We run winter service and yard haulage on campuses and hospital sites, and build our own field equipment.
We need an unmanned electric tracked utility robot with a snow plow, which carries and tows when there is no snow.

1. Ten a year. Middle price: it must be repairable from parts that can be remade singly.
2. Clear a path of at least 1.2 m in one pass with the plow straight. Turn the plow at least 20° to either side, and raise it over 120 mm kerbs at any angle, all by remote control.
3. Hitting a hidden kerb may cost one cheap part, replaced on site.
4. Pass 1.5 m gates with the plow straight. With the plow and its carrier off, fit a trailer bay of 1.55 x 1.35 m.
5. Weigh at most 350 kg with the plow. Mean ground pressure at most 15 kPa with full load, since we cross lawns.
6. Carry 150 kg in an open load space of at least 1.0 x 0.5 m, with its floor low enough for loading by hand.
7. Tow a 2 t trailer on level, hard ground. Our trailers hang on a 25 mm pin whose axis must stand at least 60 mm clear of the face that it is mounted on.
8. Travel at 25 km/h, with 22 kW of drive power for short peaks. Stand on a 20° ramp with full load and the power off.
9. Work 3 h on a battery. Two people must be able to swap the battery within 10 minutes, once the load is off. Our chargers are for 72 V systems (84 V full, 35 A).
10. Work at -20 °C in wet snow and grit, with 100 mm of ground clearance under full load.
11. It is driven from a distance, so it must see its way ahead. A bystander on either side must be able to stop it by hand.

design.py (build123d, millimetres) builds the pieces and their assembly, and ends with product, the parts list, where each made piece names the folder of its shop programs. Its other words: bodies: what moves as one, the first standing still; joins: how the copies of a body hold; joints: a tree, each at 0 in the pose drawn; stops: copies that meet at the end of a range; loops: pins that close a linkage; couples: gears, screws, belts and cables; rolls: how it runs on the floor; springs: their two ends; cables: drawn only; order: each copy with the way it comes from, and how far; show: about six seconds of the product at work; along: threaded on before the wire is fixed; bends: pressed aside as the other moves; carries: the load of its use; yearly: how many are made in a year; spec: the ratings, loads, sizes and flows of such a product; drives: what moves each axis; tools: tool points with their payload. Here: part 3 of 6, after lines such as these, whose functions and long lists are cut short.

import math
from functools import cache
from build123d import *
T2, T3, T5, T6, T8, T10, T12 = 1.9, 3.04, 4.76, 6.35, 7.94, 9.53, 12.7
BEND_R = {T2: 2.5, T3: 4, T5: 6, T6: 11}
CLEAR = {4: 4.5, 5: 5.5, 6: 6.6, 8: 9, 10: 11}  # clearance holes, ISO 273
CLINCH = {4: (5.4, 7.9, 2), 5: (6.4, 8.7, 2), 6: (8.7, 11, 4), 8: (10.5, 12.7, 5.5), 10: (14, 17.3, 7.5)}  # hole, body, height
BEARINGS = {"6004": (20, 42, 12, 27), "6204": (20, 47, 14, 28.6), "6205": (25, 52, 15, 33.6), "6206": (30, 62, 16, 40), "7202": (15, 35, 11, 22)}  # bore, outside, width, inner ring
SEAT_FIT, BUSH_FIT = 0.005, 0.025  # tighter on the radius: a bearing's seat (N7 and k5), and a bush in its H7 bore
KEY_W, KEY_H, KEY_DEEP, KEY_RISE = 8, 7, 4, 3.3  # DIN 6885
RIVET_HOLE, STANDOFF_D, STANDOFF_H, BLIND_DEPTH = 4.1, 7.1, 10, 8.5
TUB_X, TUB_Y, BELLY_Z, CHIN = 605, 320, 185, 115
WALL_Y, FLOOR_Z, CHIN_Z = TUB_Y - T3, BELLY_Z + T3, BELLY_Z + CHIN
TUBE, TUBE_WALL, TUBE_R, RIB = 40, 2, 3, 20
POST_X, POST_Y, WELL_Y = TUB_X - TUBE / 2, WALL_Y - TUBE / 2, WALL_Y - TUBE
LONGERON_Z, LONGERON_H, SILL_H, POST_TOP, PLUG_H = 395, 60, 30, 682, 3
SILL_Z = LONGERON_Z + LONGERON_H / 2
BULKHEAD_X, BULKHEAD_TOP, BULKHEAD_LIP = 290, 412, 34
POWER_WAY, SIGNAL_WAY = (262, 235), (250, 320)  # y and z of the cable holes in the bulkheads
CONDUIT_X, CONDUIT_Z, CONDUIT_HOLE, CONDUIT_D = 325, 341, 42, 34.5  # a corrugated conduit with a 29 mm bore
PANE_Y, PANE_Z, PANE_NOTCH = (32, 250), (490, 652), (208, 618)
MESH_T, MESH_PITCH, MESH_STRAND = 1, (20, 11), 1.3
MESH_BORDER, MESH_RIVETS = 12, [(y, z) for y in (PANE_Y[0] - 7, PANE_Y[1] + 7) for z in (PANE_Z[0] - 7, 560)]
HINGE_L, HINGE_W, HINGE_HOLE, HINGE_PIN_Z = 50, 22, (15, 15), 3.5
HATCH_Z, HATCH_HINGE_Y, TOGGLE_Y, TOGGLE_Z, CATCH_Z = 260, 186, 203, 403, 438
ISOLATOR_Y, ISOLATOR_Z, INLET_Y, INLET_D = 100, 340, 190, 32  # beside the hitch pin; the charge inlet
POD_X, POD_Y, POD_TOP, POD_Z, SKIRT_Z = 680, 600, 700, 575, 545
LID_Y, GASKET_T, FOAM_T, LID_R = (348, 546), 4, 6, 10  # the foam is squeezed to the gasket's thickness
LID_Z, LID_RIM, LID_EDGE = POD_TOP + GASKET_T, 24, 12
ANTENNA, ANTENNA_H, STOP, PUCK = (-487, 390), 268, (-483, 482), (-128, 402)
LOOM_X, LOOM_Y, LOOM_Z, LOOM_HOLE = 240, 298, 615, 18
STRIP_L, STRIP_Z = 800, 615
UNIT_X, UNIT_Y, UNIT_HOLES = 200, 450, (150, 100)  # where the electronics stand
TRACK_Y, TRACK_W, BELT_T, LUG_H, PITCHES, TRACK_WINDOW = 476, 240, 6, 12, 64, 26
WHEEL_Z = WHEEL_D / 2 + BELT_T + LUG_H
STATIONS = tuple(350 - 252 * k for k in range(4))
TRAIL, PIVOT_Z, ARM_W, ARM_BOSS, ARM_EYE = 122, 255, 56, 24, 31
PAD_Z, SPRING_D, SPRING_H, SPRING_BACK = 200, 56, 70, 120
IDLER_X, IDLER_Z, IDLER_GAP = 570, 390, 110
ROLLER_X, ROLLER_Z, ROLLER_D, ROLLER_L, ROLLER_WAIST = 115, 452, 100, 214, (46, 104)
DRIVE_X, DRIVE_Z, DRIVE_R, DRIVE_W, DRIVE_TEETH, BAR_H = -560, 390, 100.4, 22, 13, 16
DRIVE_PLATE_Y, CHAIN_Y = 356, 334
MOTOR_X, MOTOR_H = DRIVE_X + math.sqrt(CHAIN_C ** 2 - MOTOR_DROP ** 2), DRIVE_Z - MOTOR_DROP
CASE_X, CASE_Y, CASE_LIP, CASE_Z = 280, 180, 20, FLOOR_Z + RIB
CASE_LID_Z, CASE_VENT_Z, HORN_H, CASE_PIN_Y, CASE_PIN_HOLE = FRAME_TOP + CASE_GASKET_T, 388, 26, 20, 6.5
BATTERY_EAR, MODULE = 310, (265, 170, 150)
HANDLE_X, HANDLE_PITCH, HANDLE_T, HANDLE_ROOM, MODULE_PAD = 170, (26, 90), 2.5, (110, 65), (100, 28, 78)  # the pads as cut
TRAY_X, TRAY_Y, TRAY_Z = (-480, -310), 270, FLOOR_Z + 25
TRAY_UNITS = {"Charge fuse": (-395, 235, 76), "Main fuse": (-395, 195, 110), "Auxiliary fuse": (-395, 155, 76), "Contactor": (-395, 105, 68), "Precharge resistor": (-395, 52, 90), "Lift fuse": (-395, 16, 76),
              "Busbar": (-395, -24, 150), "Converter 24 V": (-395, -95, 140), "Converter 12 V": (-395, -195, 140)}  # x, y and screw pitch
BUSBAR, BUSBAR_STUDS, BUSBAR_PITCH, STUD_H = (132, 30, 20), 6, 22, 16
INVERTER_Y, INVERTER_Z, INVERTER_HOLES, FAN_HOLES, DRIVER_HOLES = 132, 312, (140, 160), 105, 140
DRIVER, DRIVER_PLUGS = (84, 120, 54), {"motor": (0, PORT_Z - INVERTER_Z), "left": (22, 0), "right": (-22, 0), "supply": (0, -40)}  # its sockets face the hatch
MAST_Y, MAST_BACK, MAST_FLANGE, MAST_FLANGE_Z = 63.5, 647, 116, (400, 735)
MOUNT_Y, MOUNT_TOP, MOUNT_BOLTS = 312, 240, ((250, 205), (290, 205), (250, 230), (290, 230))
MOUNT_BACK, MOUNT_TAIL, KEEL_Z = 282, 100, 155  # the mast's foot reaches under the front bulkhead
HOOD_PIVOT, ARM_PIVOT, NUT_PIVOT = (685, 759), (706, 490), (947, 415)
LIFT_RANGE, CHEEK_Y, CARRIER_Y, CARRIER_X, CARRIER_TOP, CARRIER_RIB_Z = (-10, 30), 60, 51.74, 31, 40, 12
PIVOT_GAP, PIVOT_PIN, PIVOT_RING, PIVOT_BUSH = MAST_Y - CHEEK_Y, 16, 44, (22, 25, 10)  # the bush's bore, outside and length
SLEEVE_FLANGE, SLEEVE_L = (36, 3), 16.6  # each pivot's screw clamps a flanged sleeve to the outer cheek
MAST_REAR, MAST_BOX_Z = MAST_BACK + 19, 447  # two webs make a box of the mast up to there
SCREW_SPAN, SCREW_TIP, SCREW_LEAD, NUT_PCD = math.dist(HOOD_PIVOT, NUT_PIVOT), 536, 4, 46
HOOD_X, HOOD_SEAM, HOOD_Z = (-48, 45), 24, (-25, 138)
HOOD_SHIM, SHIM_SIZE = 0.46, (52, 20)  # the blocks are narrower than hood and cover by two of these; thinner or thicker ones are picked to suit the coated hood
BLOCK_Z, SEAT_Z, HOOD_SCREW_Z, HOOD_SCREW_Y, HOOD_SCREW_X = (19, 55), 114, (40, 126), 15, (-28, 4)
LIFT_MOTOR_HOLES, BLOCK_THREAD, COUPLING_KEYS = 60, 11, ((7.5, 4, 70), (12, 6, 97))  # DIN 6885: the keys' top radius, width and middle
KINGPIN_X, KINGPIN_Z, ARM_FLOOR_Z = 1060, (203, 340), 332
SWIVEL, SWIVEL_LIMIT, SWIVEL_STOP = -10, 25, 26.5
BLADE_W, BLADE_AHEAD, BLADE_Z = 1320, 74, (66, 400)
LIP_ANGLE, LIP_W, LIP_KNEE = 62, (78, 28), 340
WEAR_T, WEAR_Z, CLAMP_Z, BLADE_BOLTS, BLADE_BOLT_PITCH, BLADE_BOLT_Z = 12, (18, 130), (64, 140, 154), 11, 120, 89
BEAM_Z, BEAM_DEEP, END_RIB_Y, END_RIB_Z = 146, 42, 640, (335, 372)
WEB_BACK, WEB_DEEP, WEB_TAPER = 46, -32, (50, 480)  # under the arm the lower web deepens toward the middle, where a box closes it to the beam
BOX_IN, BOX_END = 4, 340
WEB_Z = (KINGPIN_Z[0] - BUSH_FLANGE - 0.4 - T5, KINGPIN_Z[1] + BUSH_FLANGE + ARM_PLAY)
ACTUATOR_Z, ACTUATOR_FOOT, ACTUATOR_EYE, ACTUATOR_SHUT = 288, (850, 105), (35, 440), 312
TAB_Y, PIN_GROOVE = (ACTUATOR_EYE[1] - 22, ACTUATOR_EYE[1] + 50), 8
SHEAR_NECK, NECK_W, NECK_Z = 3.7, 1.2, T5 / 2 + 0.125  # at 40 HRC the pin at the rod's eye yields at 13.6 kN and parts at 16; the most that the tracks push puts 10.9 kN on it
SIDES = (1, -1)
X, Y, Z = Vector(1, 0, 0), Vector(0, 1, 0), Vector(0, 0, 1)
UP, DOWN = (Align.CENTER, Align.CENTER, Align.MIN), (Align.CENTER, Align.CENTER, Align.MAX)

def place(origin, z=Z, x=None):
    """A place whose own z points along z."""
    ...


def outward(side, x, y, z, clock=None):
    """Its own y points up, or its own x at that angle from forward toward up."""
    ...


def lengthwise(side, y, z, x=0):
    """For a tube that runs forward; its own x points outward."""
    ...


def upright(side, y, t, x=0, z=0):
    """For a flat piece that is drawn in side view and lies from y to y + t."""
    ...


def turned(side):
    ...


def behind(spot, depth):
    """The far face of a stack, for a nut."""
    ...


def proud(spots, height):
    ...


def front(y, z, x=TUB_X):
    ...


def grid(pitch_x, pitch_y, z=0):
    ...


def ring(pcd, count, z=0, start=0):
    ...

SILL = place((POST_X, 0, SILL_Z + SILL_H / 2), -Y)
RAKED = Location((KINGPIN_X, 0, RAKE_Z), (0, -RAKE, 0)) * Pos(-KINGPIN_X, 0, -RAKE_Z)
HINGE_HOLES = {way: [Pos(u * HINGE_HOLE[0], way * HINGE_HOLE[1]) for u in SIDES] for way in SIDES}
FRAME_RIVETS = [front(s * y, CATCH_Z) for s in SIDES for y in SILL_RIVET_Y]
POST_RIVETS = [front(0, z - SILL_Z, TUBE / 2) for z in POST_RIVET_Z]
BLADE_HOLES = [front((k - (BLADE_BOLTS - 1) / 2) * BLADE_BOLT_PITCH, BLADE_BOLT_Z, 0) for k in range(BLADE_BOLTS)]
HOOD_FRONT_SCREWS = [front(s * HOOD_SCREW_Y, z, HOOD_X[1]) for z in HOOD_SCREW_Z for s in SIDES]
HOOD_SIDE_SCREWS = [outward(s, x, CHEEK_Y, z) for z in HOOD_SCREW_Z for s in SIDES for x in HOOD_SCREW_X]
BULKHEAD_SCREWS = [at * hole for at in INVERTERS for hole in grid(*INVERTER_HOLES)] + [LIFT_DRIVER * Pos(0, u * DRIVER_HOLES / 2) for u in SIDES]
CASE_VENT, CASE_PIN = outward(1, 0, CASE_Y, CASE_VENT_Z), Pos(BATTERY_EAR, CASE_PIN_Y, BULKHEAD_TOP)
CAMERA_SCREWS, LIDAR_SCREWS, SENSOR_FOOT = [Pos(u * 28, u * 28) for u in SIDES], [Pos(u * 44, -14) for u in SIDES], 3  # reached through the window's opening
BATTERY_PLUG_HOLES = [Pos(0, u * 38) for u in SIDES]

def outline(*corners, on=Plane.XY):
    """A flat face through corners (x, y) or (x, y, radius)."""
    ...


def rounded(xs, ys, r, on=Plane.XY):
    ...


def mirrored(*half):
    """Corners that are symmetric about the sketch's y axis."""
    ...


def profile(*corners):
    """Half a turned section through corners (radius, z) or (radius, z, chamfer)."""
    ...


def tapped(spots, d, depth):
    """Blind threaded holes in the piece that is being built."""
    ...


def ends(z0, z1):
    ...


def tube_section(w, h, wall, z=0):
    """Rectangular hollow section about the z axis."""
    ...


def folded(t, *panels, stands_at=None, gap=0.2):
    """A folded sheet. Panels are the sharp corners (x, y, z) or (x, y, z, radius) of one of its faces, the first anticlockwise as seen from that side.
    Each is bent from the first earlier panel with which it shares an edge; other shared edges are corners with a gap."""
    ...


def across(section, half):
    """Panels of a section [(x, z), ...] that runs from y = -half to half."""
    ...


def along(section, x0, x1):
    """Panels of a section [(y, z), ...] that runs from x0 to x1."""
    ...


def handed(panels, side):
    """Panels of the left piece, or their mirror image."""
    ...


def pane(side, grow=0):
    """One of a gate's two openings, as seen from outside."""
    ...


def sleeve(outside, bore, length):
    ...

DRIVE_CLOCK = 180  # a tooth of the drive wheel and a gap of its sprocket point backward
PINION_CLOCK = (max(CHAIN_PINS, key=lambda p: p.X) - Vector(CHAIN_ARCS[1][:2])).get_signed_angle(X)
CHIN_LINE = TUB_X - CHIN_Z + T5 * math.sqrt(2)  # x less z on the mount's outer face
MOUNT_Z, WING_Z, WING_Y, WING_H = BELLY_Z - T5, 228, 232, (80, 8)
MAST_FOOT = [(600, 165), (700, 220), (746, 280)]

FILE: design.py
def mast_cheek(side):
    back, (low, high) = MAST_REAR, MAST_FLANGE_Z
    keel = [(MOUNT_BACK + 5, MOUNT_Z), (MOUNT_BACK + 5, MOUNT_Z - 8, 4), (460, KEEL_Z, 60), (520, KEEL_Z, 60)]
    corners = [*keel, *[(*c, 20) for c in MAST_FOOT], (742, 340), (709, 783, 20), (back, 783, 20), (back, high), (MAST_BACK, high),
               (MAST_BACK, low), (back, low), (back, back - CHIN_LINE, 20), (CHIN_LINE + MOUNT_Z, MOUNT_Z)]
    flange = [(MAST_BACK, MAST_Y, low), (MAST_BACK, MAST_Y, high), (MAST_BACK, MAST_FLANGE, high, 14), (MAST_BACK, MAST_FLANGE, low, 14)]
    with BuildPart() as cheek:
        add(folded(T6, *handed([[(x, MAST_Y, *rest) for x, *rest in corners], flange], side)))
        with Locations(*[outward(side, x, MAST_Y, z) for x, z in (HOOD_PIVOT, ARM_PIVOT)]):
            Hole(PIVOT_PIN / 2, 8)  # H7 for the screws' shoulders
    return cheek.part


@cache
def make_left_mast_cheek():
    return mast_cheek(1)


@cache
def make_right_mast_cheek():
    return mast_cheek(-1)


@cache
def make_mast_tie():
    section = [(x - 3, z + 3) for x, z in MAST_FOOT] + [(738, 325), (MAST_REAR + 18, MAST_BOX_Z)]  # its upper part lies behind the arm
    with BuildPart() as tie:
        add(folded(T3, *[panel[::-1] for panel in across(section, MAST_Y)]))
    return tie.part


@cache
def make_mast_back():
    x, low, line = MAST_REAR + 2, MOUNT_TOP - 2, CHIN_LINE + 4
    with BuildPart() as back:
        add(folded(T3, *across([(line + low, low), (x, x - line), (x, MAST_BOX_Z)], MAST_Y)))
    return back.part


@cache
def make_pivot_sleeve():
    (flange, t), r = SLEEVE_FLANGE, PIVOT_BUSH[0] / 2 - 0.01
    with BuildPart() as pin:
        revolve(profile((PIVOT_PIN / 2, 0, 0.4), (flange / 2, 0, 0.4), (flange / 2, -t), (r, -t), (r, -SLEEVE_L, 0.4), (PIVOT_PIN / 2, -SLEEVE_L)), Axis.Z)
    return pin.part


@cache
def make_pivot_bush():
    bore, outside, length = PIVOT_BUSH
    with BuildPart() as body:
        revolve(profile((bore / 2 + 0.02, 0), (outside / 2 + BUSH_FIT, 0), (outside / 2 + BUSH_FIT, -length, 0.4), (bore / 2 + 0.02, -length)), Axis.Z)
    return body.part


@cache
def make_pivot_ring():  # thickens the wall round a bush
    return washer(PIVOT_BUSH[1], PIVOT_RING, T8)


@cache
def make_hood_pad():  # thickens the hood round a bush, and bears the bearing block
    with BuildPart() as pad:
        with BuildSketch():
            RectangleRounded(2 * BLOCK_Z[0], 2 * BLOCK_Z[0], 3)
            Circle(PIVOT_BUSH[1] / 2, mode=Mode.SUBTRACT)
        extrude(amount=T10)
    return pad.part


# ---------------------------------------------------------------- lift drive; z runs up the screw from the hood's pivot
def hood_channel(web, edge):
    """Folded round z, from its web at one x to its edges at another."""
    section = [(edge, -CHEEK_Y), (web, -CHEEK_Y), (web, CHEEK_Y), (edge, CHEEK_Y)][:: 1 if web > edge else -1]
    panels = [[(*a, HOOD_Z[0]), (*b, HOOD_Z[0]), (*b, HOOD_Z[1]), (*a, HOOD_Z[1])] for a, b in zip(section, section[1:])]
    return folded(T3, panels[1], panels[0], panels[2])


@cache
def make_hood():
    with BuildPart() as hood:
        add(hood_channel(HOOD_X[0], HOOD_SEAM))
        with Locations(*HOOD_SIDE_SCREWS):
            Hole(CLEAR[5] / 2, 4)
        with Locations(*[outward(s, 0, CHEEK_Y, 0) for s in SIDES]):
            Hole(PIVOT_BUSH[1] / 2, 4)  # H7 for the bushes
    return hood.part


@cache
def make_hood_cover():
    with BuildPart() as cover:
        add(hood_channel(HOOD_X[1], HOOD_SEAM + 0.5))
        with Locations(*HOOD_FRONT_SCREWS):
            Hole(CLEAR[5] / 2, 4)
    return cover.part


@cache
def make_hood_shim():
    with BuildPart() as shim:
        with BuildSketch():
            RectangleRounded(*SHIM_SIZE, 2)
            with GridLocations(HOOD_SCREW_X[1] - HOOD_SCREW_X[0], 1, 2, 1):
                Circle(CLEAR[6] / 2, mode=Mode.SUBTRACT)
        extrude(amount=-HOOD_SHIM)
    return shim.part


def block_screws(z0, z1):
    return [at for at in proud(HOOD_FRONT_SCREWS, -T3) + proud(HOOD_SIDE_SCREWS, -T3 - HOOD_SHIM) if z0 < at.position.Z < z1]


def hood_block(z0, z1):
    with BuildPart() as block:
        extrude(rounded((HOOD_X[0] + T3 + 0.3, HOOD_X[1] - T3), (T3 + HOOD_SHIM - CHEEK_Y, CHEEK_Y - T3 - HOOD_SHIM), 6, Plane.XY.offset(z0)), z1 - z0)
        tapped(block_screws(z0, z1), 5, BLOCK_THREAD)
    return block.part


THRUST_Z = (BLOCK_Z[0] + 4, BLOCK_Z[0] + 4 + 2 * BEARINGS["7202"][2])


@cache
def make_bearing_block():
    seat, (low, high) = BEARINGS["7202"][1] / 2, BLOCK_Z
    with BuildPart() as block:
        add(hood_block(low, high))
        revolve(profile((0, low), (seat - 3, low), (seat - 3, THRUST_Z[0]), (seat, THRUST_Z[0]), (seat, THRUST_Z[1]), (18.5, THRUST_Z[1]), (18.5, THRUST_Z[1] + 1.6), (seat, THRUST_Z[1] + 1.6),
                        (seat, high - 0.5), (seat + 0.5, high), (0, high)), Axis.Z, mode=Mode.SUBTRACT)  # groove to DIN 472
    return block.part


@cache
def make_motor_seat():
    with BuildPart() as seat:
        add(hood_block(SEAT_Z, HOOD_Z[1]))
        with Locations((0, 0, SEAT_Z)):
            Hole(55.6 / 2, 30)  # the motor's pilot
        with Locations(*grid(LIFT_MOTOR_HOLES, LIFT_MOTOR_HOLES, SEAT_Z)):
            Hole(CLEAR[6] / 2, 30)
    return seat.part


@cache
def make_nut_carrier():
    w, r = CARRIER_X, PIVOT_RING / 2 + 2
    legs = [[(-w, s * CARRIER_Y, CARRIER_TOP), (w, s * CARRIER_Y, CARRIER_TOP), (w, s * CARRIER_Y, CARRIER_RIB_Z), (r, s * CARRIER_Y, -r, 20), (-r, s * CARRIER_Y, -r, 20), (-w, s * CARRIER_Y, CARRIER_RIB_Z)] for s in SIDES]
    with BuildPart() as carrier:
        add(folded(T5, *along([(-CARRIER_Y, CARRIER_TOP), (CARRIER_Y, CARRIER_TOP)], -w, w), *legs))
        with Locations((0, 0, CARRIER_TOP)):
            Hole(16.25, 6)
        with Locations(*ring(NUT_PCD, 4, CARRIER_TOP, 45)):
            Hole(CLEAR[5] / 2, 6)
        with Locations(*[outward(s, 0, CARRIER_Y, 0) for s in SIDES]):
            Hole(PIVOT_BUSH[1] / 2, 6)  # H7 for the bushes
    return carrier.part


@cache
def make_carrier_rib():
    with BuildPart() as rib:
        extrude(outline(*mirrored((CARRIER_Y - T5, CARRIER_RIB_Z), (CARRIER_Y - T5, CARRIER_TOP - T5, BEND_R[T5] + 1))), -T5)
    return rib.part


@cache
def coupling_key(r, wide, z, length=18):
    """A key on the coupling's axis, or its way."""
    with BuildPart() as bar:
        with Locations((r - wide / 2, 0, z)):
            Box(wide, wide, length)
    return bar.part


@cache
def make_lead_screw():
    crests = [c for z in range(2 - SCREW_TIP, -60, SCREW_LEAD) for c in ((8, z), (10, z + 1), (10, z + 3))]
    with BuildPart() as screw:
        revolve(profile((0, -SCREW_TIP), (8, -SCREW_TIP, 1), *crests, (8, crests[-1][1] + 1), (10, crests[-1][1] + 2), (10, THRUST_Z[0]), (7.5, THRUST_Z[0]), (7.5, 57), (6, 57), (6, 81, 0.5), (0, 81)), Axis.Z)
        add(coupling_key(*COUPLING_KEYS[0]), mode=Mode.SUBTRACT)
    return screw.part


@cache
def make_lead_nut():
    with BuildPart() as nut:
        revolve(profile((10.05, -24), (16, -24, 1), (16, 0), (29, 0), (29, 8, 1), (19, 8), (16, 16), (10.05, 16)), Axis.Z)
        with Locations(*ring(NUT_PCD, 4, 8, 45)):
            Hole(CLEAR[5] / 2, 8)
            Cylinder(5, 10, align=UP, mode=Mode.SUBTRACT)
    return nut.part


@cache
def make_coupling():
    with BuildPart() as coupling:
        revolve(profile((6, 60), (20, 60, 1), (20, 78), (18, 78), (18, 90), (20, 90), (20, 110, 1), (9.5, 110), (9.5, 82), (6, 82)), Axis.Z)
        for (r, wide, z), length in zip(COUPLING_KEYS, (24, 30)):
            add(coupling_key(r + 0.3, wide + 0.04, z, length), mode=Mode.SUBTRACT)
        with Locations(*[front(0, z, 20) for *_, z in COUPLING_KEYS]):
            Hole(3, 15)
    return coupling.part


LIFT_MOTOR_Z = (HOOD_Z[1], 172, 225, 305, 336)


def notched_square(size, notch):
    a, b = size / 2, size / 2 - notch
    return outline(*[tuple(Vector(*c).rotate(Axis.Z, turn))[:2] + (r,) for turn in (0, 90, 180, 270) for *c, r in ((a, b, 2), (a - 6, b + 4, 2), (a - 6, a - 6, 9), (b + 4, a - 6, 2), (b, a, 2))])


@cache
def make_lift_motor_flange():
    low, high = LIFT_MOTOR_Z[:2]
    with BuildPart() as flange:
        extrude(Pos(0, 0, low) * notched_square(136, 26), high - low)
        with Locations((0, 0, low)):
            Cylinder(55.5 / 2, 1.5, align=DOWN)
            Hole(9.55, high - low)
        tapped([at * Rot(180, 0, 0) for at in grid(LIFT_MOTOR_HOLES, LIFT_MOTOR_HOLES, low)], 6, 14)
        with Locations(*[outward(s, u * 8, 68, (low + high) / 2) for s in SIDES for u in SIDES]):
            Cylinder(4.25, 4, align=UP)  # heads of the gearbox's own screws
            with Locations((0, 0, 4)):
                Hole(2, 2.5)
    return flange.part


@cache
def make_lift_motor():
    _, low, high, cap, gland = LIFT_MOTOR_Z
    with BuildPart() as motor:
        extrude(Pos(0, 0, low) * notched_square(120, 26), high - low)
        revolve(profile((0, high), (33, high), (33, cap, 8), (13, cap), (13, cap + 8), (11, cap + 8), (11, gland, 4), (0, gland)), Axis.Z)  # the encoder's cap and the gland
        with Locations((0, 0, low)):
            Cylinder(30.5, high - low - 6, align=UP, mode=Mode.SUBTRACT)
    return motor.part


@cache
def make_lift_rotor():  # the gearbox's output, with the rotor behind it
    _, low, high, *_ = LIFT_MOTOR_Z
    with BuildPart() as rotor:
        revolve(profile((0, 83), (9.5, 83, 0.5), (9.5, low + 0.2), (30, low + 0.2), (30, high - 6.2), (0, high - 6.2)), Axis.Z)
        add(coupling_key(*COUPLING_KEYS[1]))  # the key comes fitted
    return rotor.part


# ---------------------------------------------------------------- push arm
ARM_NOSE, KINGPIN_TUBE = KINGPIN_X + 20, 32
LOWER_PLATE_Z = KINGPIN_Z[0] + 3


@cache
def make_arm_cheek():
    nose_ = [(1035, 303, 20), (1035, LOWER_PLATE_Z - 2, 5), (ARM_NOSE, LOWER_PLATE_Z - 2, 5), (ARM_NOSE, 366, 10)]
    with BuildPart() as cheek:
        with BuildSketch():
            add(outline((672, 526, 16), (684, 476, 20), (738, 400, 20), (775, 328, 30), *[(at.X, at.Z, r) for x, z, r in nose_ for at in [(RAKED * Pos(x, 0, z)).position]], (975, 437, 40)))
            with Locations(ARM_PIVOT):
                Circle(PIVOT_BUSH[1] / 2, mode=Mode.SUBTRACT)  # H7 for the bush
            with Locations(NUT_PIVOT):
                Circle(PIVOT_PIN / 2, mode=Mode.SUBTRACT)  # H7 for the screw's shoulder
        extrude(amount=T5)
    return cheek.part


@cache
def make_arm_tie():  # keeps the cheeks from racking under the angled blade's side force
    with BuildPart() as tie:
        add(folded(T3, *[panel[::-1] for panel in across([(712, 446), (778, 336), (799, 333)], CHEEK_Y - T5)]))
    return tie.part


def kingpin_plate(back, slot=None):
    w = CHEEK_Y - T5
    with BuildPart() as plate:
        with BuildSketch():
            add(outline((back, -w), (ARM_NOSE, -w), (ARM_NOSE + 8, -15, 20), (ARM_NOSE + 8, 15, 20), (ARM_NOSE, w), (back, w)))
            with Locations((KINGPIN_X, 0)):
                Circle(KINGPIN_TUBE / 2 + 0.1, mode=Mode.SUBTRACT)
            if slot:
                add(rounded(slot, (-15, 15), 10), mode=Mode.SUBTRACT)
        extrude(amount=T5)
    return plate.part


@cache
def make_arm_floor():
    return kingpin_plate(860, (955, 1032))


@cache
def make_arm_toe():
    return kingpin_plate(1035)


@cache
def make_kingpin_tube():
    return sleeve(KINGPIN_TUBE, 23, KINGPIN_Z[1] - KINGPIN_Z[0])


@cache
def make_kingpin():
    low, high = WEB_Z[0], WEB_Z[1] + T5
    with BuildPart() as pin:
        revolve(profile((0, low + 0.2), (9.975, low + 0.2, 1), (9.975, high), (15, high), (15, high + 6, 1), (0, high + 6)), Axis.Z)
        tapped(ends(low + 0.2, high)[:1], 10, 21)
    return pin.part


@cache
def make_actuator_bracket():
    (x, y), z, w, floor = ACTUATOR_FOOT, ACTUATOR_Z - T5 / 2, CHEEK_Y - T5, ARM_FLOOR_Z - T5
    back, ahead, start, top = x - 40, x + 40, -5, ARM_FLOOR_Z + 37
    tab = [(back + 13, w), (back + 13, w + 14), (x - 12, y + 14, 13), (x + 12, y + 14, 13), (ahead - 13, w + 14), (ahead - 13, w)]
    base = [(a, b, z, *r) for a, b, *r in ((back, start), (back, w), *tab, (ahead, w), (ahead, start))]
    between_cheeks = [(back, *c) for c in ((w, z), (start, z), (start, z + 16), (-w, floor + 10), (-w, top), (w, top))]
    under_floor = [(ahead, *c) for c in ((start, z), (w, z), (w, floor), (start - 20, floor), (start, z + 16))]
    with BuildPart() as bracket:
        add(folded(T5, base, between_cheeks, under_floor))
        with Locations((x, y, z)):
            Hole(10.2 / 2, 6)
    return bracket.part

ACTUATOR_LUG, ACTUATOR_OFFSET, ACTUATOR_ROD = 24, 42, 24


def actuator_eye(z, way):
    """The slot and the pin hole of an eye."""
    with Locations((0, 0, z + way * 2)):
        Box(40, T5 + 0.5, 2 * 19, mode=Mode.SUBTRACT)
    with Locations(place((0, 0, z), Y)):
        Hole(10.2 / 2, ACTUATOR_LUG)


@cache
def make_actuator():
    end = ACTUATOR_SHUT - 24
    with BuildPart() as case:
        Box(ACTUATOR_LUG, ACTUATOR_LUG, ACTUATOR_LUG, align=UP)
        Cylinder(ACTUATOR_LUG / 2, ACTUATOR_LUG, rotation=(90, 0, 0))
        with BuildSketch(Plane.XY.offset(22)), Locations((0, ACTUATOR_OFFSET / 2)):
            SlotCenterToCenter(ACTUATOR_OFFSET, 46, rotation=90)  # gearbox
        extrude(amount=32)
        with BuildSketch(Plane.XY.offset(54)):
            RectangleRounded(38, 38, 14)
            with Locations((12, 14)):
                RectangleRounded(26, 16, 4)  # the channel of the end switches
        extrude(amount=end - 54)
        with Locations((0, ACTUATOR_OFFSET + 1, 54)):
            Cylinder(21, 85, align=UP)  # motor
        with Locations((0, 0, 56)):
            Cylinder(ACTUATOR_ROD / 2 + 0.1, end, align=UP, mode=Mode.SUBTRACT)
        actuator_eye(0, -1)
    return case.part


@cache
def make_actuator_rod():
    with BuildPart() as rod:
        revolve(profile((0, 56 - ACTUATOR_SHUT), (ACTUATOR_ROD / 2, 56 - ACTUATOR_SHUT), (ACTUATOR_ROD / 2, 13, 2), (0, 13)), Axis.Z)
        actuator_eye(0, 1)
    return rod.part


@cache
def make_shear_pin():  # parts at its two necks, whose roots are round, before the blade bends or the actuator breaks
    r, half = 4.98, ACTUATOR_LUG / 2
    groove = [(r, -half - 1.3), (PIN_GROOVE / 2, -half - 1.3), (PIN_GROOVE / 2, -half - 0.2), (r, -half - 0.2)]  # DIN 6799
    with BuildPart() as pin:
        revolve(profile((0, -half - 4), (r, -half - 4, 0.6), *groove, (r, half), (8, half), (8, half + 4, 0.6), (0, half + 4)), Axis.Z)
        with BuildSketch(Plane.XZ), Locations(*[(SHEAR_NECK / 2 + 2, u * NECK_Z) for u in SIDES]):
            SlotOverall(4, NECK_W)
        revolve(axis=Axis.Z, mode=Mode.SUBTRACT)
    return pin.part


# ---------------------------------------------------------------- blade
SKIN_BACK = BLADE_AHEAD - T3


@cache
def make_blade_skin():
    a, top, half = math.radians(LIP_ANGLE), BLADE_Z[1], BLADE_W / 2
    lip = [(w * math.sin(a), y, top + w * math.cos(a), *r) for y, w, *r in mirrored((half, 0), (half, LIP_W[1], 4), (LIP_KNEE, LIP_W[0]))]
    with BuildPart() as skin:
        add(folded(T3, *across([(0, top), (0, BLADE_Z[0])], half), lip))
        with Locations(*BLADE_HOLES):
            Hole(CLEAR[8] / 2, 4)
    return skin.part


@cache
def make_blade_web():
    half = END_RIB_Y - T5 / 2
    with BuildPart() as web:
        with BuildSketch():
            add(outline(*[(x, y, *r) for y, x, *r in mirrored((half, SKIN_BACK), (half, WEB_BACK), (30, WEB_BACK, 6), (26, -26, 25))]))
            Circle(10, mode=Mode.SUBTRACT)
        extrude(amount=T5)
    return web.part


@cache
def make_lower_web():
    half = END_RIB_Y - T5 / 2
    with BuildPart() as web:
        with BuildSketch():
            add(outline(*[(x, y, *r) for y, x, *r in mirrored((half, SKIN_BACK), (half, WEB_BACK), (WEB_TAPER[1], WEB_BACK, 100), (WEB_TAPER[0], WEB_DEEP, 100))]))
            Circle(10, mode=Mode.SUBTRACT)
        extrude(amount=T5)
    return web.part


def box_line(inset):
    """The box's back in plan, so far inside the lower web's edge."""
    end = WEB_DEEP + (WEB_BACK - WEB_DEEP) * (BOX_END - WEB_TAPER[0]) / (WEB_TAPER[1] - WEB_TAPER[0])
    return [(x + inset, y) for y, x in mirrored((BOX_END, end), (WEB_TAPER[0], WEB_DEEP))]


@cache
def make_blade_box():  # the box's back, in one strip from the lower web down to the floor
    low, line = BEAM_Z + T2 / 2, box_line(BOX_IN)
    left, middle, right = ([(*a, low), (*b, low), (*b, WEB_Z[0]), (*a, WEB_Z[0])] for a, b in zip(line, line[1:]))
    with BuildPart() as back:
        add(folded(T2, middle, left, right))
    return back.part


@cache
def make_box_floor():  # reaches forward to the beam's apex
    apex = SKIN_BACK - T2 / math.sqrt(2) - BEAM_DEEP + (BEND_R[T2] + T2) * (math.sqrt(2) - 1)
    with BuildPart() as floor:
        with BuildSketch():
            add(outline(*box_line(0), (apex, -BOX_END), (apex, BOX_END)))
            Circle(16, mode=Mode.SUBTRACT)  # drain, and way for the kingpin's washer and screw
        extrude(amount=T2 / 2, both=True)
    return floor.part


@cache
def make_swivel_stop():  # stands between the webs, and meets the front edge of the arm's cheek over its whole height if the shear pin parts
    a = math.radians(SWIVEL_STOP)
    skin = (SKIN_BACK - (CHEEK_Y - T5 + T6) * math.sin(a)) / math.cos(a)
    with BuildPart() as stop:
        extrude(rounded((ARM_NOSE - KINGPIN_X, skin), (WEB_Z[0] + T5, WEB_Z[1]), 1), T6)
    return stop.part


@cache
def make_blade_rib():
    with BuildPart() as rib:
        extrude(rounded((WEB_BACK, SKIN_BACK), (WEB_Z[0] + T5, WEB_Z[1]), 1), T5 / 2, both=True)
    return rib.part


@cache
def make_end_rib():
    back, low = WEB_BACK, BEAM_Z + BEAM_DEEP + 4
    with BuildPart() as rib:
        extrude(outline((SKIN_BACK, low), (SKIN_BACK, END_RIB_Z[1]), (SKIN_BACK - 4, END_RIB_Z[1]), (back, END_RIB_Z[0] + 12, 10), (back, low)), T5 / 2, both=True)
    return rib.part


@cache
def make_blade_beam():
    toe = T2 / math.sqrt(2)
    with BuildPart() as beam:
        add(folded(T2, *across([(-toe, -BEAM_DEEP), (-toe - BEAM_DEEP, 0), (-toe, BEAM_DEEP)], BLADE_W / 2)))
    return beam.part


@cache
def make_beam_cap():
    inside = BEAM_DEEP - T2 / math.sqrt(2)
    with BuildPart() as cap:
        extrude(outline((0, -inside), (0, inside), (-inside, 0, BEND_R[T2] + 1)), T3 / 2, both=True)
    return cap.part


@cache
def make_actuator_tab():
    x, y = ACTUATOR_EYE
    with BuildPart() as tab:
        with BuildSketch():
            add(outline((WEB_BACK, TAB_Y[0]), (SKIN_BACK, TAB_Y[0]), (SKIN_BACK, TAB_Y[1]), (WEB_BACK, TAB_Y[1]), (x - 13, y + 12, 11), (x - 13, y - 12, 11)))
            with Locations((x, y)):
                Circle(10.2 / 2, mode=Mode.SUBTRACT)
        extrude(amount=T5 / 2, both=True)
    return tab.part


@cache
def make_wear_strip():
    with BuildPart() as strip:
        with BuildSketch():
            add(rounded((-BLADE_W / 2, BLADE_W / 2), WEAR_Z, 2))
            with Locations((0, BLADE_BOLT_Z)), GridLocations(BLADE_BOLT_PITCH, 1, BLADE_BOLTS, 1):
                SlotOverall(24, CLEAR[8], rotation=90, mode=Mode.SUBTRACT)  # lowered as it wears
        extrude(amount=WEAR_T)
    return strip.part


@cache
def make_clamp_strip():
    x = WEAR_T + T3
    with BuildPart() as strip:
        add(folded(T3, *across([(2.6, CLAMP_Z[2]), (x, CLAMP_Z[1]), (x, CLAMP_Z[0])], BLADE_W / 2)))
        with Locations(*proud(BLADE_HOLES, x)):
            Hole(CLEAR[8] / 2, 4)
    return strip.part


# ---------------------------------------------------------------- standard parts
CAP_HEADS = {4: (7, 3), 5: (8.5, 4), 6: (10, 5), 8: (13, 6), 10: (16, 8)}  # ISO 4762: head and key
BUTTON_HEADS = {4: (7.6, 2.2, 2.5), 5: (9.5, 2.75, 3), 6: (10.5, 3.3, 4), 8: (14, 4.4, 5), 10: (17.5, 5.5, 6)}  # ISO 7380: head, height and key
NYLON_NUTS = {5: (8, 4.7, 6.2), 8: (13, 6.8, 9.2)}  # ISO 7040: flats, hexagon and height


def hexagon(flats, z=0):
    return outline(*[tuple(at.position)[:2] for at in ring(flats / math.cos(math.pi / 6), 6)], on=Plane.XY.offset(z))


@cache
def cap_screw(d, length):
    head, key = CAP_HEADS[d]
    with BuildPart() as screw:
        revolve(profile((0, -length), (d / 2, -length, 0.5), (d / 2, 0), (head / 2, 0), (head / 2, d, d / 10), (0, d)), Axis.Z)
        extrude(hexagon(key, d), -0.55 * d, mode=Mode.SUBTRACT)
    return screw.part


@cache
def button_screw(d, length):
    head, high, key = BUTTON_HEADS[d]
    with BuildPart() as screw:
        with BuildSketch(Plane.XZ):
            with BuildLine():
                Polyline((0.62 * key, high), (0, high), (0, -length), (d / 2 - 0.5, -length), (d / 2, 0.5 - length), (d / 2, 0), (head / 2, 0), (head / 2, 0.15 * high))
                RadiusArc((0.62 * key, high), (head / 2, 0.15 * high), 0.6 * head)
            make_face()
        revolve(axis=Axis.Z)
        extrude(hexagon(key, high), -0.6 * high, mode=Mode.SUBTRACT)
    return screw.part


@cache
def hex_bolt(d, length, flats, high):
    with BuildPart() as bolt:
        extrude(hexagon(flats), high)
        Cylinder(d / 2, length, align=DOWN)
    return bolt.part


@cache
def set_screw(d, length):
    with BuildPart() as screw:
        revolve(profile((0, -length), (d / 2, -length, 0.6), (d / 2, 0), (0, 0)), Axis.Z)
        extrude(hexagon(d / 2), -d / 2, mode=Mode.SUBTRACT)
    return screw.part


@cache
def shoulder_screw(shoulder, length, d, thread, head, high):
    """ISO 7379; the shoulder's end lies on z = 0."""
    top = length + high
    with BuildPart() as screw:
        revolve(profile((0, -thread), (d / 2, -thread, 0.6), (d / 2, 0), (shoulder / 2 - 0.02, 0), (shoulder / 2 - 0.02, length), (head / 2, length), (head / 2, top, 0.8), (0, top)), Axis.Z)
        extrude(hexagon(shoulder / 2, top), -0.55 * high, mode=Mode.SUBTRACT)
    return screw.part


@cache
def hex_nut(d, flats, high, top=0):
    with BuildPart() as nut:
        extrude(hexagon(flats), high)
        if top:
            Cylinder(0.45 * flats, top, align=UP)  # the collar with the nylon insert
        Hole(d / 2, high + top)
    return nut.part


def nylon_nut(d):
    return hex_nut(d, *NYLON_NUTS[d])


@cache
def washer(bore, outside, t):
    with BuildPart() as disc:
        Cylinder(outside / 2, t, align=UP)
        Hole(bore / 2, t)
    return disc.part


@cache
def blind_nut(d):
    """A clinch nut with a closed end, so that no water follows the screw into a pod."""
    (hole, body, high), r = CLINCH[d], d / 2
    with BuildPart() as nut:
        revolve(profile((r, -0.9), (hole / 2 + 0.04, -0.9), (hole / 2 + 0.04, 0), (body / 2, 0), (body / 2, high), (r + 0.8, high), (r + 0.8, BLIND_DEPTH + 1, 0.5),
                        (0, BLIND_DEPTH + 1), (0, BLIND_DEPTH), (r, BLIND_DEPTH)), Axis.Z)
    return nut.part


@cache
def make_standoff():
    with BuildPart() as post:
        Cylinder(STANDOFF_D / 2 + 0.04, STANDOFF_H, align=UP)
        with Locations((0, 0, STANDOFF_H)):
            Hole(2, BLIND_DEPTH)
    return post.part


@cache
def clinch_nut(d):
    hole, body, high = CLINCH[d]
    shank = hole + 0.08 * (d >= 8)  # over the knurl
    with BuildPart() as nut:
        revolve(profile((d / 2, -0.9), (shank / 2, -0.9), (shank / 2, 0), (body / 2, 0), (body / 2, high), (d / 2, high)), Axis.Z)
    return nut.part


@cache
def rivet(grip, head=8.4):
    with BuildPart() as body:
        revolve(profile((1.2, 1.7), (head / 3, 1.4), (head / 2, 0.6), (head / 2, 0), (2, 0), (2, -grip), (2.9, -grip), (2.9, -grip - 1.8), (2, -grip - 3.5), (0, -grip - 3.5), (0, 0.5), (1.2, 0.5)), Axis.Z)
    return body.part


@cache
def inner_ring(size):
    bore, _, wide, shoulder = BEARINGS[size]
    with BuildPart() as ring_:
        revolve(profile((bore / 2, 0, 0.5), (shoulder / 2, 0), (shoulder / 2, wide), (bore / 2, wide, 0.5)), Axis.Z)
    return ring_.part


@cache
def outer_ring(size):
    _, outside, wide, shoulder = BEARINGS[size]
    r, land = shoulder / 2 + 0.05, outside / 2 - 0.18 * (outside - shoulder)
    with BuildPart() as ring_:
        revolve(profile((r, 0.3), (land, 0.3), (land, 0), (outside / 2, 0, 0.5), (outside / 2, wide, 0.5), (land, wide), (land, wide - 0.3), (r, wide - 0.3)), Axis.Z)
    return ring_.part


@cache
def circlip(groove, wide, t):
    """Sprung into its groove; wide is negative in a bore."""
    with BuildPart() as clip:
        add(washer(*sorted((groove, groove + 2 * wide)), t))
        Box(0.15 * groove, groove, t, align=(Align.CENTER, Align.MAX, Align.MIN), mode=Mode.SUBTRACT)
    return clip.part


@cache
def e_clip(groove, t):
    """DIN 6799; it is pushed on along its own x."""
    with BuildPart() as clip:
        add(washer(groove, 2 * groove, t))
        Box(2 * groove, 0.85 * groove, t, align=(Align.MIN, Align.CENTER, Align.MIN), mode=Mode.SUBTRACT)
    return clip.part


@cache
def bush(bore, outside, length, flange, t):
    """The flange stands on z = 0."""
    with BuildPart() as body:
        revolve(profile((bore / 2 + 0.02, t), (flange / 2, t), (flange / 2, 0), (outside / 2 + BUSH_FIT, 0), (outside / 2 + BUSH_FIT, t - length, 0.4), (bore / 2 + 0.02, t - length)), Axis.Z)
    return body.part


@cache
def square_key(length):
    with BuildPart() as bar:
        Box(KEY_W, length, KEY_H, align=UP)
    return bar.part


@cache
def key(length):
    with BuildPart() as bar:
        with BuildSketch():
            SlotOverall(length, KEY_W, rotation=90)
        extrude(amount=KEY_H)
    return bar.part


@cache
def loom_seal(t):
    """A grommet whose membrane closes round each cable that pierces it."""
    with BuildPart() as body:
        add(grommet(LOOM_HOLE, 14, t))
        Cylinder(7.5, 1, align=UP)
    return body.part


@cache
def grommet(hole, bore, t):
    r, lip = hole / 2, hole / 2 + 2.5
    with BuildPart() as body:
        revolve(profile((bore / 2, 2), (lip, 2, 1), (lip, 0), (r, 0), (r, -t), (lip - 1.5, -t), (r - 0.5, -t - 2), (bore / 2, -t - 2)), Axis.Z)
    return body.part


@cache
def blanking_plug(long, wide, t):
    """A soft plug for a round or an oval hole in a wall t thick."""
    with BuildPart() as plug:
        for grow, z, high in ((4, 0, 1.5), (0, -t, t), (2, -t - 1.5, 1.5)):  # cap, neck and lip
            with BuildSketch(Plane.XY.offset(z)):
                if long > wide:
                    SlotOverall(long + grow, wide + grow, rotation=90)
                else:
                    Circle((wide + grow) / 2)
            extrude(amount=high)
    return plug.part


@cache
def tube_plug(w, h):
    with BuildPart() as plug:
        extrude(rounded((-w / 2, w / 2), (-h / 2, h / 2), TUBE_R), PLUG_H)
        chamfer(plug.edges().group_by(Axis.Z)[-1], 1)
        extrude(tube_section(w - 2 * TUBE_WALL + 0.08, h - 2 * TUBE_WALL + 0.08, TUBE_WALL), -15)
    return plug.part


@cache
def make_shaft_seal():
    with BuildPart() as seal:
        revolve(profile((31, 0), (31, 7), (21.5, 7), (20, 2), (21, 0), (23, 1), (23, 5), (29, 5), (29, 0)), Axis.Z)
    return seal.part


@cache
def make_spring():
    with BuildPart() as spring:
        revolve(profile((10, 0), (SPRING_D / 2, 0), (SPRING_D / 2, SPRING_H), (5, SPRING_H), (5, SPRING_H - 12), (10, SPRING_H - 12)), Axis.Z)
    return spring.part


# ---------------------------------------------------------------- hinges, latches and fittings
@cache
def hinge_leaf(way, rise=0):
    """The pin lies along x; way -1 is the fixed leaf, and rise is how much higher the moving one lies."""
    pin, low, half = HINGE_PIN_Z + rise, rise * (way > 0), HINGE_L / 2
    with BuildPart() as leaf:
        extrude(rounded((-half, half), (way * (HINGE_PIN_Z + 0.3), way * HINGE_W), 2, Plane.XY.offset(low)), T2)
        for x0, x1 in [(-8.7, 8.7)] if way > 0 else [(-half + 2, -9), (9, half - 2)]:
            with Locations(front(0, pin, x0)):
                Cylinder(HINGE_PIN_Z, x1 - x0, align=UP)
            extrude(outline((0, low), (way * 6, low), (way * 6, low + T2), (way * 2, pin), (0, pin), on=Plane.YZ.offset(x0)), x1 - x0)
        with Locations(front(0, pin, 0)):
            Cylinder(1.5 + 0.04 * (way > 0), 20, mode=Mode.SUBTRACT if way > 0 else Mode.ADD)
        with Locations(*proud(HINGE_HOLES[way], low)):
            Hole(RIVET_HOLE / 2, 3)
    return leaf.part


@cache
def make_mesh():
    border = outline(*[(y, z, 5) for y, z, _ in pane(1, MESH_BORDER)])
    long, short = MESH_PITCH
    a, b = long / 2 - MESH_STRAND, short / 2 - MESH_STRAND * short / long
    middles = [(PANE_Y[0] + i * long / 2, PANE_Z[0] + j * short / 2) for i in range(24) for j in range(32) if (i + j) % 2]
    diamonds = [[(x - a, y, 0), (x, y - b, 0), (x + a, y, 0), (x, y + b, 0)] for x, y in middles]
    fits = lambda x, y, _: PANE_Y[0] - 4 < x < PANE_Y[1] + 4 and PANE_Z[0] - 4 < y < PANE_Z[1] + 4 and (x < PANE_NOTCH[0] + 4 or y < PANE_NOTCH[1] + 4)
    with BuildPart() as mesh:
        extrude(Face(border.outer_wire(), [Wire.make_polygon(d) for d in diamonds if all(fits(*c) for c in d)]), MESH_T)
        with Locations(*MESH_RIVETS):
            Hole(RIVET_HOLE / 2, 2)
    return mesh.part


GATE_CAM, LID_CAM = TUBE, T3 + GASKET_T + T2  # how deep under the latch's face its cam bears


@cache
def make_gate_latch():
    with BuildPart() as latch:
        extrude(rounded((-29, 29), (-24, 24), 4), 4)
        extrude(rounded((-22, 22), (-17, 17), 3, Plane.XY.offset(1)), 3, mode=Mode.SUBTRACT)
        Cylinder(14, GATE_CAM - 0.2, align=DOWN)
        Hole(8.05, GATE_CAM)
    return latch.part


@cache
def make_gate_cam():
    with BuildPart() as cam:
        extrude(outline((-8.5, -9, 8), (48, -8, 5), (48, 8, 5), (-8.5, 9, 8), on=Plane.XY.offset(-GATE_CAM)), -3)
        with Locations((0, 0, 4)):
            Cylinder(8, GATE_CAM + 4, align=DOWN)
            Box(2.5, 11, 6, mode=Mode.SUBTRACT)
    return cam.part


@cache
def make_lid_latch():
    with BuildPart() as latch:
        revolve(profile((8.05, -16), (19, -16), (19, 0), (33, 0), (33, 2), (29, 5), (23, 5), (21, 1), (8.05, 1)), Axis.Z)
    return latch.part


@cache
def make_lid_cam():
    with BuildPart() as cam:
        extrude(outline((-10, -19), (29, -19), (29, -LID_CAM - 4), (42, -LID_CAM - 4), (42, -LID_CAM), (26, -LID_CAM), (26, -16.2), (-10, -16.2), on=Plane.XZ), 10, both=True)
        tip = cam.faces().sort_by(Axis.Z)[-1]
        chamfer(tip.edges().sort_by(Axis.X)[1:], 7, 3.3, reference=tip)  # ramps that draw the lid down
        with Locations((0, 0, 5)):
            Cylinder(8, 22, align=DOWN)
            Box(2.5, 11, 6, mode=Mode.SUBTRACT)
    return cam.part


def riveted_base(high):
    with BuildPart() as base:
        with BuildSketch():
            RectangleRounded(44, high, 4)
            with GridLocations(32, 1, 2, 1):
                Circle(RIVET_HOLE / 2, mode=Mode.SUBTRACT)
        extrude(amount=T2)
    return base.part


@cache
def make_toggle():
    reach = CATCH_Z - TOGGLE_Z
    with BuildPart() as toggle:
        add(riveted_base(16))
        extrude(outline((12, 0), (12, 11, 3), (-8, 13, 5), (-36, 8), (-36, 6), (-8, 6), (-8, 0), on=Plane.YZ), 9, both=True)  # lever
        with BuildSketch(Plane.XY.offset(5)), Locations((0, reach / 2 + 3)):
            RectangleRounded(22, reach + 4, 4)
            RectangleRounded(17, reach - 1, 2, mode=Mode.SUBTRACT)  # bail
        extrude(amount=2.5)
    return toggle.part


@cache
def make_catch():
    with BuildPart() as catch:
        add(riveted_base(14))
        extrude(outline((-4, 0), (2.5, 0), (2.5, 7.6), (5, 7.6), (5, 10), (-4, 10, 4), on=Plane.YZ), 6, both=True)
    return catch.part


def panel_part(d, thread, *outside):
    """Goes through a panel at z = 0, with a ring nut behind; outside is its section in front."""
    with BuildPart() as body:
        revolve(profile((0, -thread), (d / 2, -thread, 0.5), (d / 2, 0), *outside, (0, outside[-1][1])), Axis.Z)
    return body.part


@cache
def make_antenna():
    return panel_part(16, 16, (15, 0), (15, 14), (12, 22), (12, ANTENNA_H, 3))


@cache
def make_puck():
    return panel_part(12, 14, (22.5, 0), (22.5, 15, 3))


@cache
def make_stop_button():
    return panel_part(22, 13, (14.75, 0), (14.75, 11, 1))


@cache
def make_stop_head():
    with BuildPart() as head:
        revolve(profile((0, 11), (11, 11), (11, 17), (18, 17, 1), (18, 32, 3), (0, 33)), Axis.Z)
    return head.part


@cache
def make_stop_contacts():
    with BuildPart() as block:
        with Locations((0, 0, -13)):
            Box(30, 38, 34, align=DOWN)
    return block.part


@cache
def make_socket():
    return panel_part(21, 18, (15, 0), (15, 3), (11, 3), (11, 14))


@cache
def make_socket_cap():
    with BuildPart() as cap:
        revolve(profile((11, 4), (15, 4), (15, 20, 2), (0, 20), (0, 14), (11, 14)), Axis.Z)
    return cap.part


@cache
def make_tool_plug():
    with BuildPart() as plug:
        revolve(profile((11, 4), (15.5, 4), (15.5, 22, 2), (12, 22), (12, 44), (14, 44), (14, 58), (8, 66), (0, 66), (0, 14), (11, 14)), Axis.Z)
    return plug.part


@cache
def make_spare_cap():
    """The cap of the socket in use hangs on its strap from the plug."""
    with BuildPart() as cap:
        with BuildSketch(Plane.XY.offset(30)):
            Circle(14.5)
            with Locations((0, -16)):
                Rectangle(6, 8)
            Circle(12, mode=Mode.SUBTRACT)
        extrude(amount=1.5)
        with Locations((0, -32, 30)):
            Cylinder(15, 13, align=UP)
            with Locations((0, 0, 13)):
                Hole(11, 10)
    return cap.part


@cache
def make_status_light():
    with BuildPart() as strip:
        Box(STRIP_L, 16, 3, align=UP)
        chamfer(strip.edges().group_by(Axis.Z)[-1], 1.5)
    return strip.part


# ---------------------------------------------------------------- sensors and electronics
CAMERA_L, LIDAR_L = 81, 76


def sensor_foot(screws):
    """Two ears for the unit that is being built."""
    a, b = (at.position for at in screws)
    with BuildSketch(mode=Mode.PRIVATE) as foot:
        with Locations((a + b) / 2):
            SlotCenterToCenter((a - b).length, 12, rotation=X.get_signed_angle(b - a, Z))
        with Locations(*screws):
            Circle(CLEAR[4] / 2, mode=Mode.SUBTRACT)
    extrude(foot.sketch, SENSOR_FOOT, dir=Z)


@cache
def make_camera():
    with BuildPart() as camera:
        revolve(profile((0, 0), (32, 0, 2), (32, CAMERA_L, 1), (26, CAMERA_L), (26, CAMERA_L - 6), (0, CAMERA_L - 6)), Axis.Z)
        sensor_foot(CAMERA_SCREWS)
    return camera.part


@cache
def make_camera_glass():
    with BuildPart() as glass:
        with Locations((0, 0, CAMERA_L - 6)):
            Cylinder(26, 3, align=UP)
    return glass.part


@cache
def make_lidar():
    with BuildPart() as lidar:
        extrude(rounded((-38, 38), (-38, 36), 5), LIDAR_L)
        extrude(rounded((-30, 30), (-14, 30), 3, Plane.XY.offset(LIDAR_L)), -2, mode=Mode.SUBTRACT)
        sensor_foot(LIDAR_SCREWS)
    return lidar.part


@cache
def make_lidar_glass():
    with BuildPart() as glass:
        extrude(rounded((-30, 30), (-14, 30), 3, Plane.XY.offset(LIDAR_L - 2)), 1.5)
    return glass.part


@cache
def boxed(size, holes, d, base, fins=0):
    """A bought unit on a flange with holes (x, y) apart; its fins run along y."""
    length, wide, high = size
    with BuildPart() as unit:
        with BuildSketch():
            RectangleRounded(max(length, holes[0] + 3 * d), max(wide, holes[1] + 3 * d), 3)
            with GridLocations(*holes, *(1 + (pitch > 0) for pitch in holes)):
                Circle(CLEAR[d] / 2, mode=Mode.SUBTRACT)
        extrude(amount=base)
        extrude(rounded((-length / 2, length / 2), (-wide / 2, wide / 2), 2), high)
        if fins:
            with Locations((0, 0, high)), GridLocations(length / (fins + 1), 1, fins, 1):
                Box(0.6 * length / (fins + 1), wide, high / 4, align=DOWN, mode=Mode.SUBTRACT)
    return unit.part


INVERTER = (156, 136, 62)


@cache
def make_fan():
    with BuildPart() as fan:
        extrude(rounded((-60, 60), (-60, 60), 6), 25)
        Hole(57, 25)
        with Locations(*grid(FAN_HOLES, FAN_HOLES)):
            Hole(2.2, 25)
        Cylinder(21, 22, align=UP)
        Box(116, 5, 3, align=UP)
        with PolarLocations(37, 7), Locations(Location((0, 0, 13), (35, 0, 0))):
            Box(36, 24, 1.5)  # blades
    return fan.part


@cache
def make_contactor():
    with BuildPart() as contactor:
        add(boxed((20, 30, 5), (TRAY_UNITS["Contactor"][2], 0), 5, 4))
        Cylinder(27, 58, align=UP)
        with Locations((0, 0, 58)), GridLocations(1, 27, 1, 2):
            Cylinder(4, 16, align=UP)
    return contactor.part


@cache
def make_busbar():
    with BuildPart() as bar:
        add(boxed(BUSBAR, (TRAY_UNITS["Busbar"][2], 0), 5, 4))
        with Locations((0, 0, BUSBAR[2])), GridLocations(BUSBAR_PITCH, 1, BUSBAR_STUDS, 1):
            Cylinder(4, STUD_H, align=UP)
    return bar.part


@cache
def make_isolator():
    with BuildPart() as isolator:
        revolve(profile((0, -T3 - 45), (30, -T3 - 45, 3), (30, -T3), (11, -T3), (11, 14), (8, 14), (8, 2), (0, 2)), Axis.Z)
    return isolator.part


@cache
def make_isolator_key():
    with BuildPart() as handle:
        with Locations((0, 0, 2)):
            Cylinder(8.04, 18, align=UP)
        extrude(rounded((-26, 26), (17, 32), 5, Plane.XZ), 3.5, both=True)
    return handle.part


@cache
def block(length, wide, high):
    with BuildPart() as body:
        extrude(rounded((-length / 2, length / 2), (-wide / 2, wide / 2), 4), high)
    return body.part


@cache
def make_battery_socket():
    with BuildPart() as socket:
        extrude(rounded((-18, 18), (-46, 46), 5), 8)
        with BuildSketch():
            SlotOverall(55, 21, rotation=90)
        extrude(amount=-20)
        with Locations(*BATTERY_PLUG_HOLES):
            Hole(2.5, 7.2)  # blind, inside the flange's seal
    return socket.part


@cache
def make_battery_plug():
    with BuildPart() as plug:
        extrude(rounded((-45, 16), (-27, 27), 4, Plane.XY.offset(8)), 20)
    return plug.part


@cache
def make_handle():
    (wide, reach), rod = HANDLE_ROOM, 8
    with BuildPart() as handle:
        with BuildSketch():
            RectangleRounded(HANDLE_PITCH[0] + 14, wide + 2 * rod, 4)
            with GridLocations(*HANDLE_PITCH, 2, 2):
                Circle(RIVET_HOLE / 2, mode=Mode.SUBTRACT)
        extrude(amount=HANDLE_T)
        with BuildSketch(Plane.XY.offset(HANDLE_T)):
            add(rounded((-reach - 1.5 * rod, rod / 2), (-wide / 2 - rod, wide / 2 + rod), 14))
            add(rounded((-reach - rod / 2, -rod / 2), (-wide / 2, wide / 2), 6), mode=Mode.SUBTRACT)
        extrude(amount=rod)
    return handle.part


@cache
def make_battery_pin():
    with BuildPart() as pin:
        revolve(profile((0, -T3 - 1), (4.5, -T3 - 1), (4.5, -T3), (CASE_PIN_HOLE / 2 + 0.04, -T3), (CASE_PIN_HOLE / 2 + 0.04, 0), (3, 0), (3, 8), (1, 13), (0, 13)), Axis.Z)
    return pin.part


@cache
def make_charge_inlet():
    return panel_part(INLET_D, 22, (22, 0), (22, 4), (17, 4), (17, 18))


@cache
def make_inlet_cap():
    with BuildPart() as cap:
        revolve(profile((17, 5), (21, 5), (21, 24, 2), (0, 24), (0, 18), (17, 18)), Axis.Z)
    return cap.part


@cache
def make_lift_driver():
    with BuildPart() as driver:
        add(boxed(DRIVER, (0, DRIVER_HOLES), 5, 3))
        with Locations(*[(*spot, DRIVER[2]) for spot in DRIVER_PLUGS.values()]):
            Cylinder(8, 14, align=UP)
    return driver.part


BOARD, BOARD_T = (170, 120), 2
BOARD_PLUGS = {"supply": (-60, 50), "actuator": (58, 50), "drives": (76, 30), "power bay": (-76, 30), "stop": (-60, -50), "lights": (58, -50), "feedback": (76, -32)}  # middles of the keyed headers


@cache
def make_controller_board():
    with BuildPart() as board:
        with BuildSketch():
            RectangleRounded(*BOARD, 3)
            with GridLocations(*UNIT_HOLES, 2, 2):
                Circle(4.3 / 2, mode=Mode.SUBTRACT)
        extrude(amount=BOARD_T)
    return board.part


# ---------------------------------------------------------------- where every copy stands; left before right, front before rear
def points(spots):
    return [Pos(*spot) for spot in spots]


def each(frames, *spots):
    return [frame * spot for frame in frames for spot in spots]


def both(frames, z):
    """The inner and the outer end of each axis."""
    return each(frames, *ends(-z, z))


def nuts(spots, depth):
    return [behind(spot, depth) for spot in spots]


def flipped(side, at, t):
    """A flat piece, turned over for the right side."""
    return at if side > 0 else at * Pos(0, 0, t) * Rot(0, 180, 0)


def on_roof(side, z, t):
    return place((0, 0, z + t * (side < 0)), Z * side)


def on_lids(*spots):
    return [Pos(x, s * y, LID_Z + T3) for s in SIDES for x, y in spots]


def on_tray(name):
    return [Pos(*TRAY_UNITS[name][:2], TRAY_Z)]


def on_flange(name, length, wide, high, fins=0):
    return boxed((length, wide, high), (TRAY_UNITS[name][2], 0), 5, 4, fins)


def bulkhead_ways(way):
    return [turned(end) * front(s * way[0], way[1], BULKHEAD_X + T3) for end in SIDES for s in SIDES]


HERE, GATES, UNIT_Z = Location(), [turned(s) for s in SIDES], POD_Z - T2 + STANDOFF_H
MODULE_TOP = CASE_Z + T2 + 2 + MODULE[2]
BATTERY_EARS = [Pos(u * BATTERY_EAR, 0, BULKHEAD_TOP) for u in SIDES]
PIVOTS = [outward(s, x + TRAIL, TRACK_Y, PIVOT_Z) for s in SIDES for x in STATIONS]
SPRING_SEATS = points((x + TRAIL - SPRING_BACK, s * TRACK_Y, PAD_Z) for s in SIDES for x in STATIONS)
AXLES = [outward(s, x, TRACK_Y, WHEEL_Z) for s in SIDES for x in STATIONS]
IDLERS = [outward(s, IDLER_X, TRACK_Y, IDLER_Z) for s in SIDES]
ROLLERS = [outward(s, u * ROLLER_X, TRACK_Y, ROLLER_Z) for s in SIDES for u in SIDES]
SHAFTS = [outward(s, DRIVE_X, 0, DRIVE_Z, DRIVE_CLOCK) for s in SIDES]
MOTORS, PINIONS = ([outward(s, MOTOR_X, DRIVE_PLATE_Y, MOTOR_H, clock) for s in SIDES] for clock in (0, PINION_CLOCK))
PINS = [outward(s, x, y + PIVOT_GAP, z) for (x, z), y in ((HOOD_PIVOT, CHEEK_Y), (ARM_PIVOT, CHEEK_Y), (NUT_PIVOT, CARRIER_Y)) for s in SIDES]  # on the outer cheeks' inner faces
SHOULDER_L, MAST_WASHER_T, ARM_WASHER_T = 25, 3, 5

AT = {}
# Tub
AT["Tub floor"] = [HERE]
AT["Tub side"] = [upright(s, WALL_Y, T3) for s in SIDES]
AT["Front bulkhead"] = [HERE]
AT["Rear bulkhead"] = [turned(-1)]
AT["Longeron"] = [lengthwise(s, POST_Y, LONGERON_Z) for s in SIDES]
AT["Post"] = [Pos(i * POST_X, j * POST_Y, SILL_Z) * turned(i) for i in SIDES for j in SIDES]
AT["Front sill"] = [SILL]
AT["Rear sill"] = [turned(-1) * SILL]
AT["Battery bearer"] = [lengthwise(s, CASE_Y - 60, FLOOR_Z + RIB / 2) for s in SIDES]
AT["Power tray"] = [HERE]
AT["Post plug"] = grid(2 * POST_X, 2 * POST_Y, POST_TOP)
AT["Longeron plug"] = [lengthwise(s, POST_Y, LONGERON_Z, TUB_X - PLUG_H) for s in SIDES]
AT["Frame rivet"] = FRAME_RIVETS
AT["Post rivet"] = each(AT["Post"], *POST_RIVETS)
AT["Bulkhead nut"] = nuts(BULKHEAD_SCREWS, T3)
AT["Battery nut"] = nuts(BATTERY_EARS, T3)
AT["Battery pin"] = [CASE_PIN]
AT["Power grommet"] = bulkhead_ways(POWER_WAY)
AT["Signal grommet"] = bulkhead_ways(SIGNAL_WAY)
AT["Conduit grommet"] = [outward(s, CONDUIT_X, TUB_Y, CONDUIT_Z) for s in SIDES]
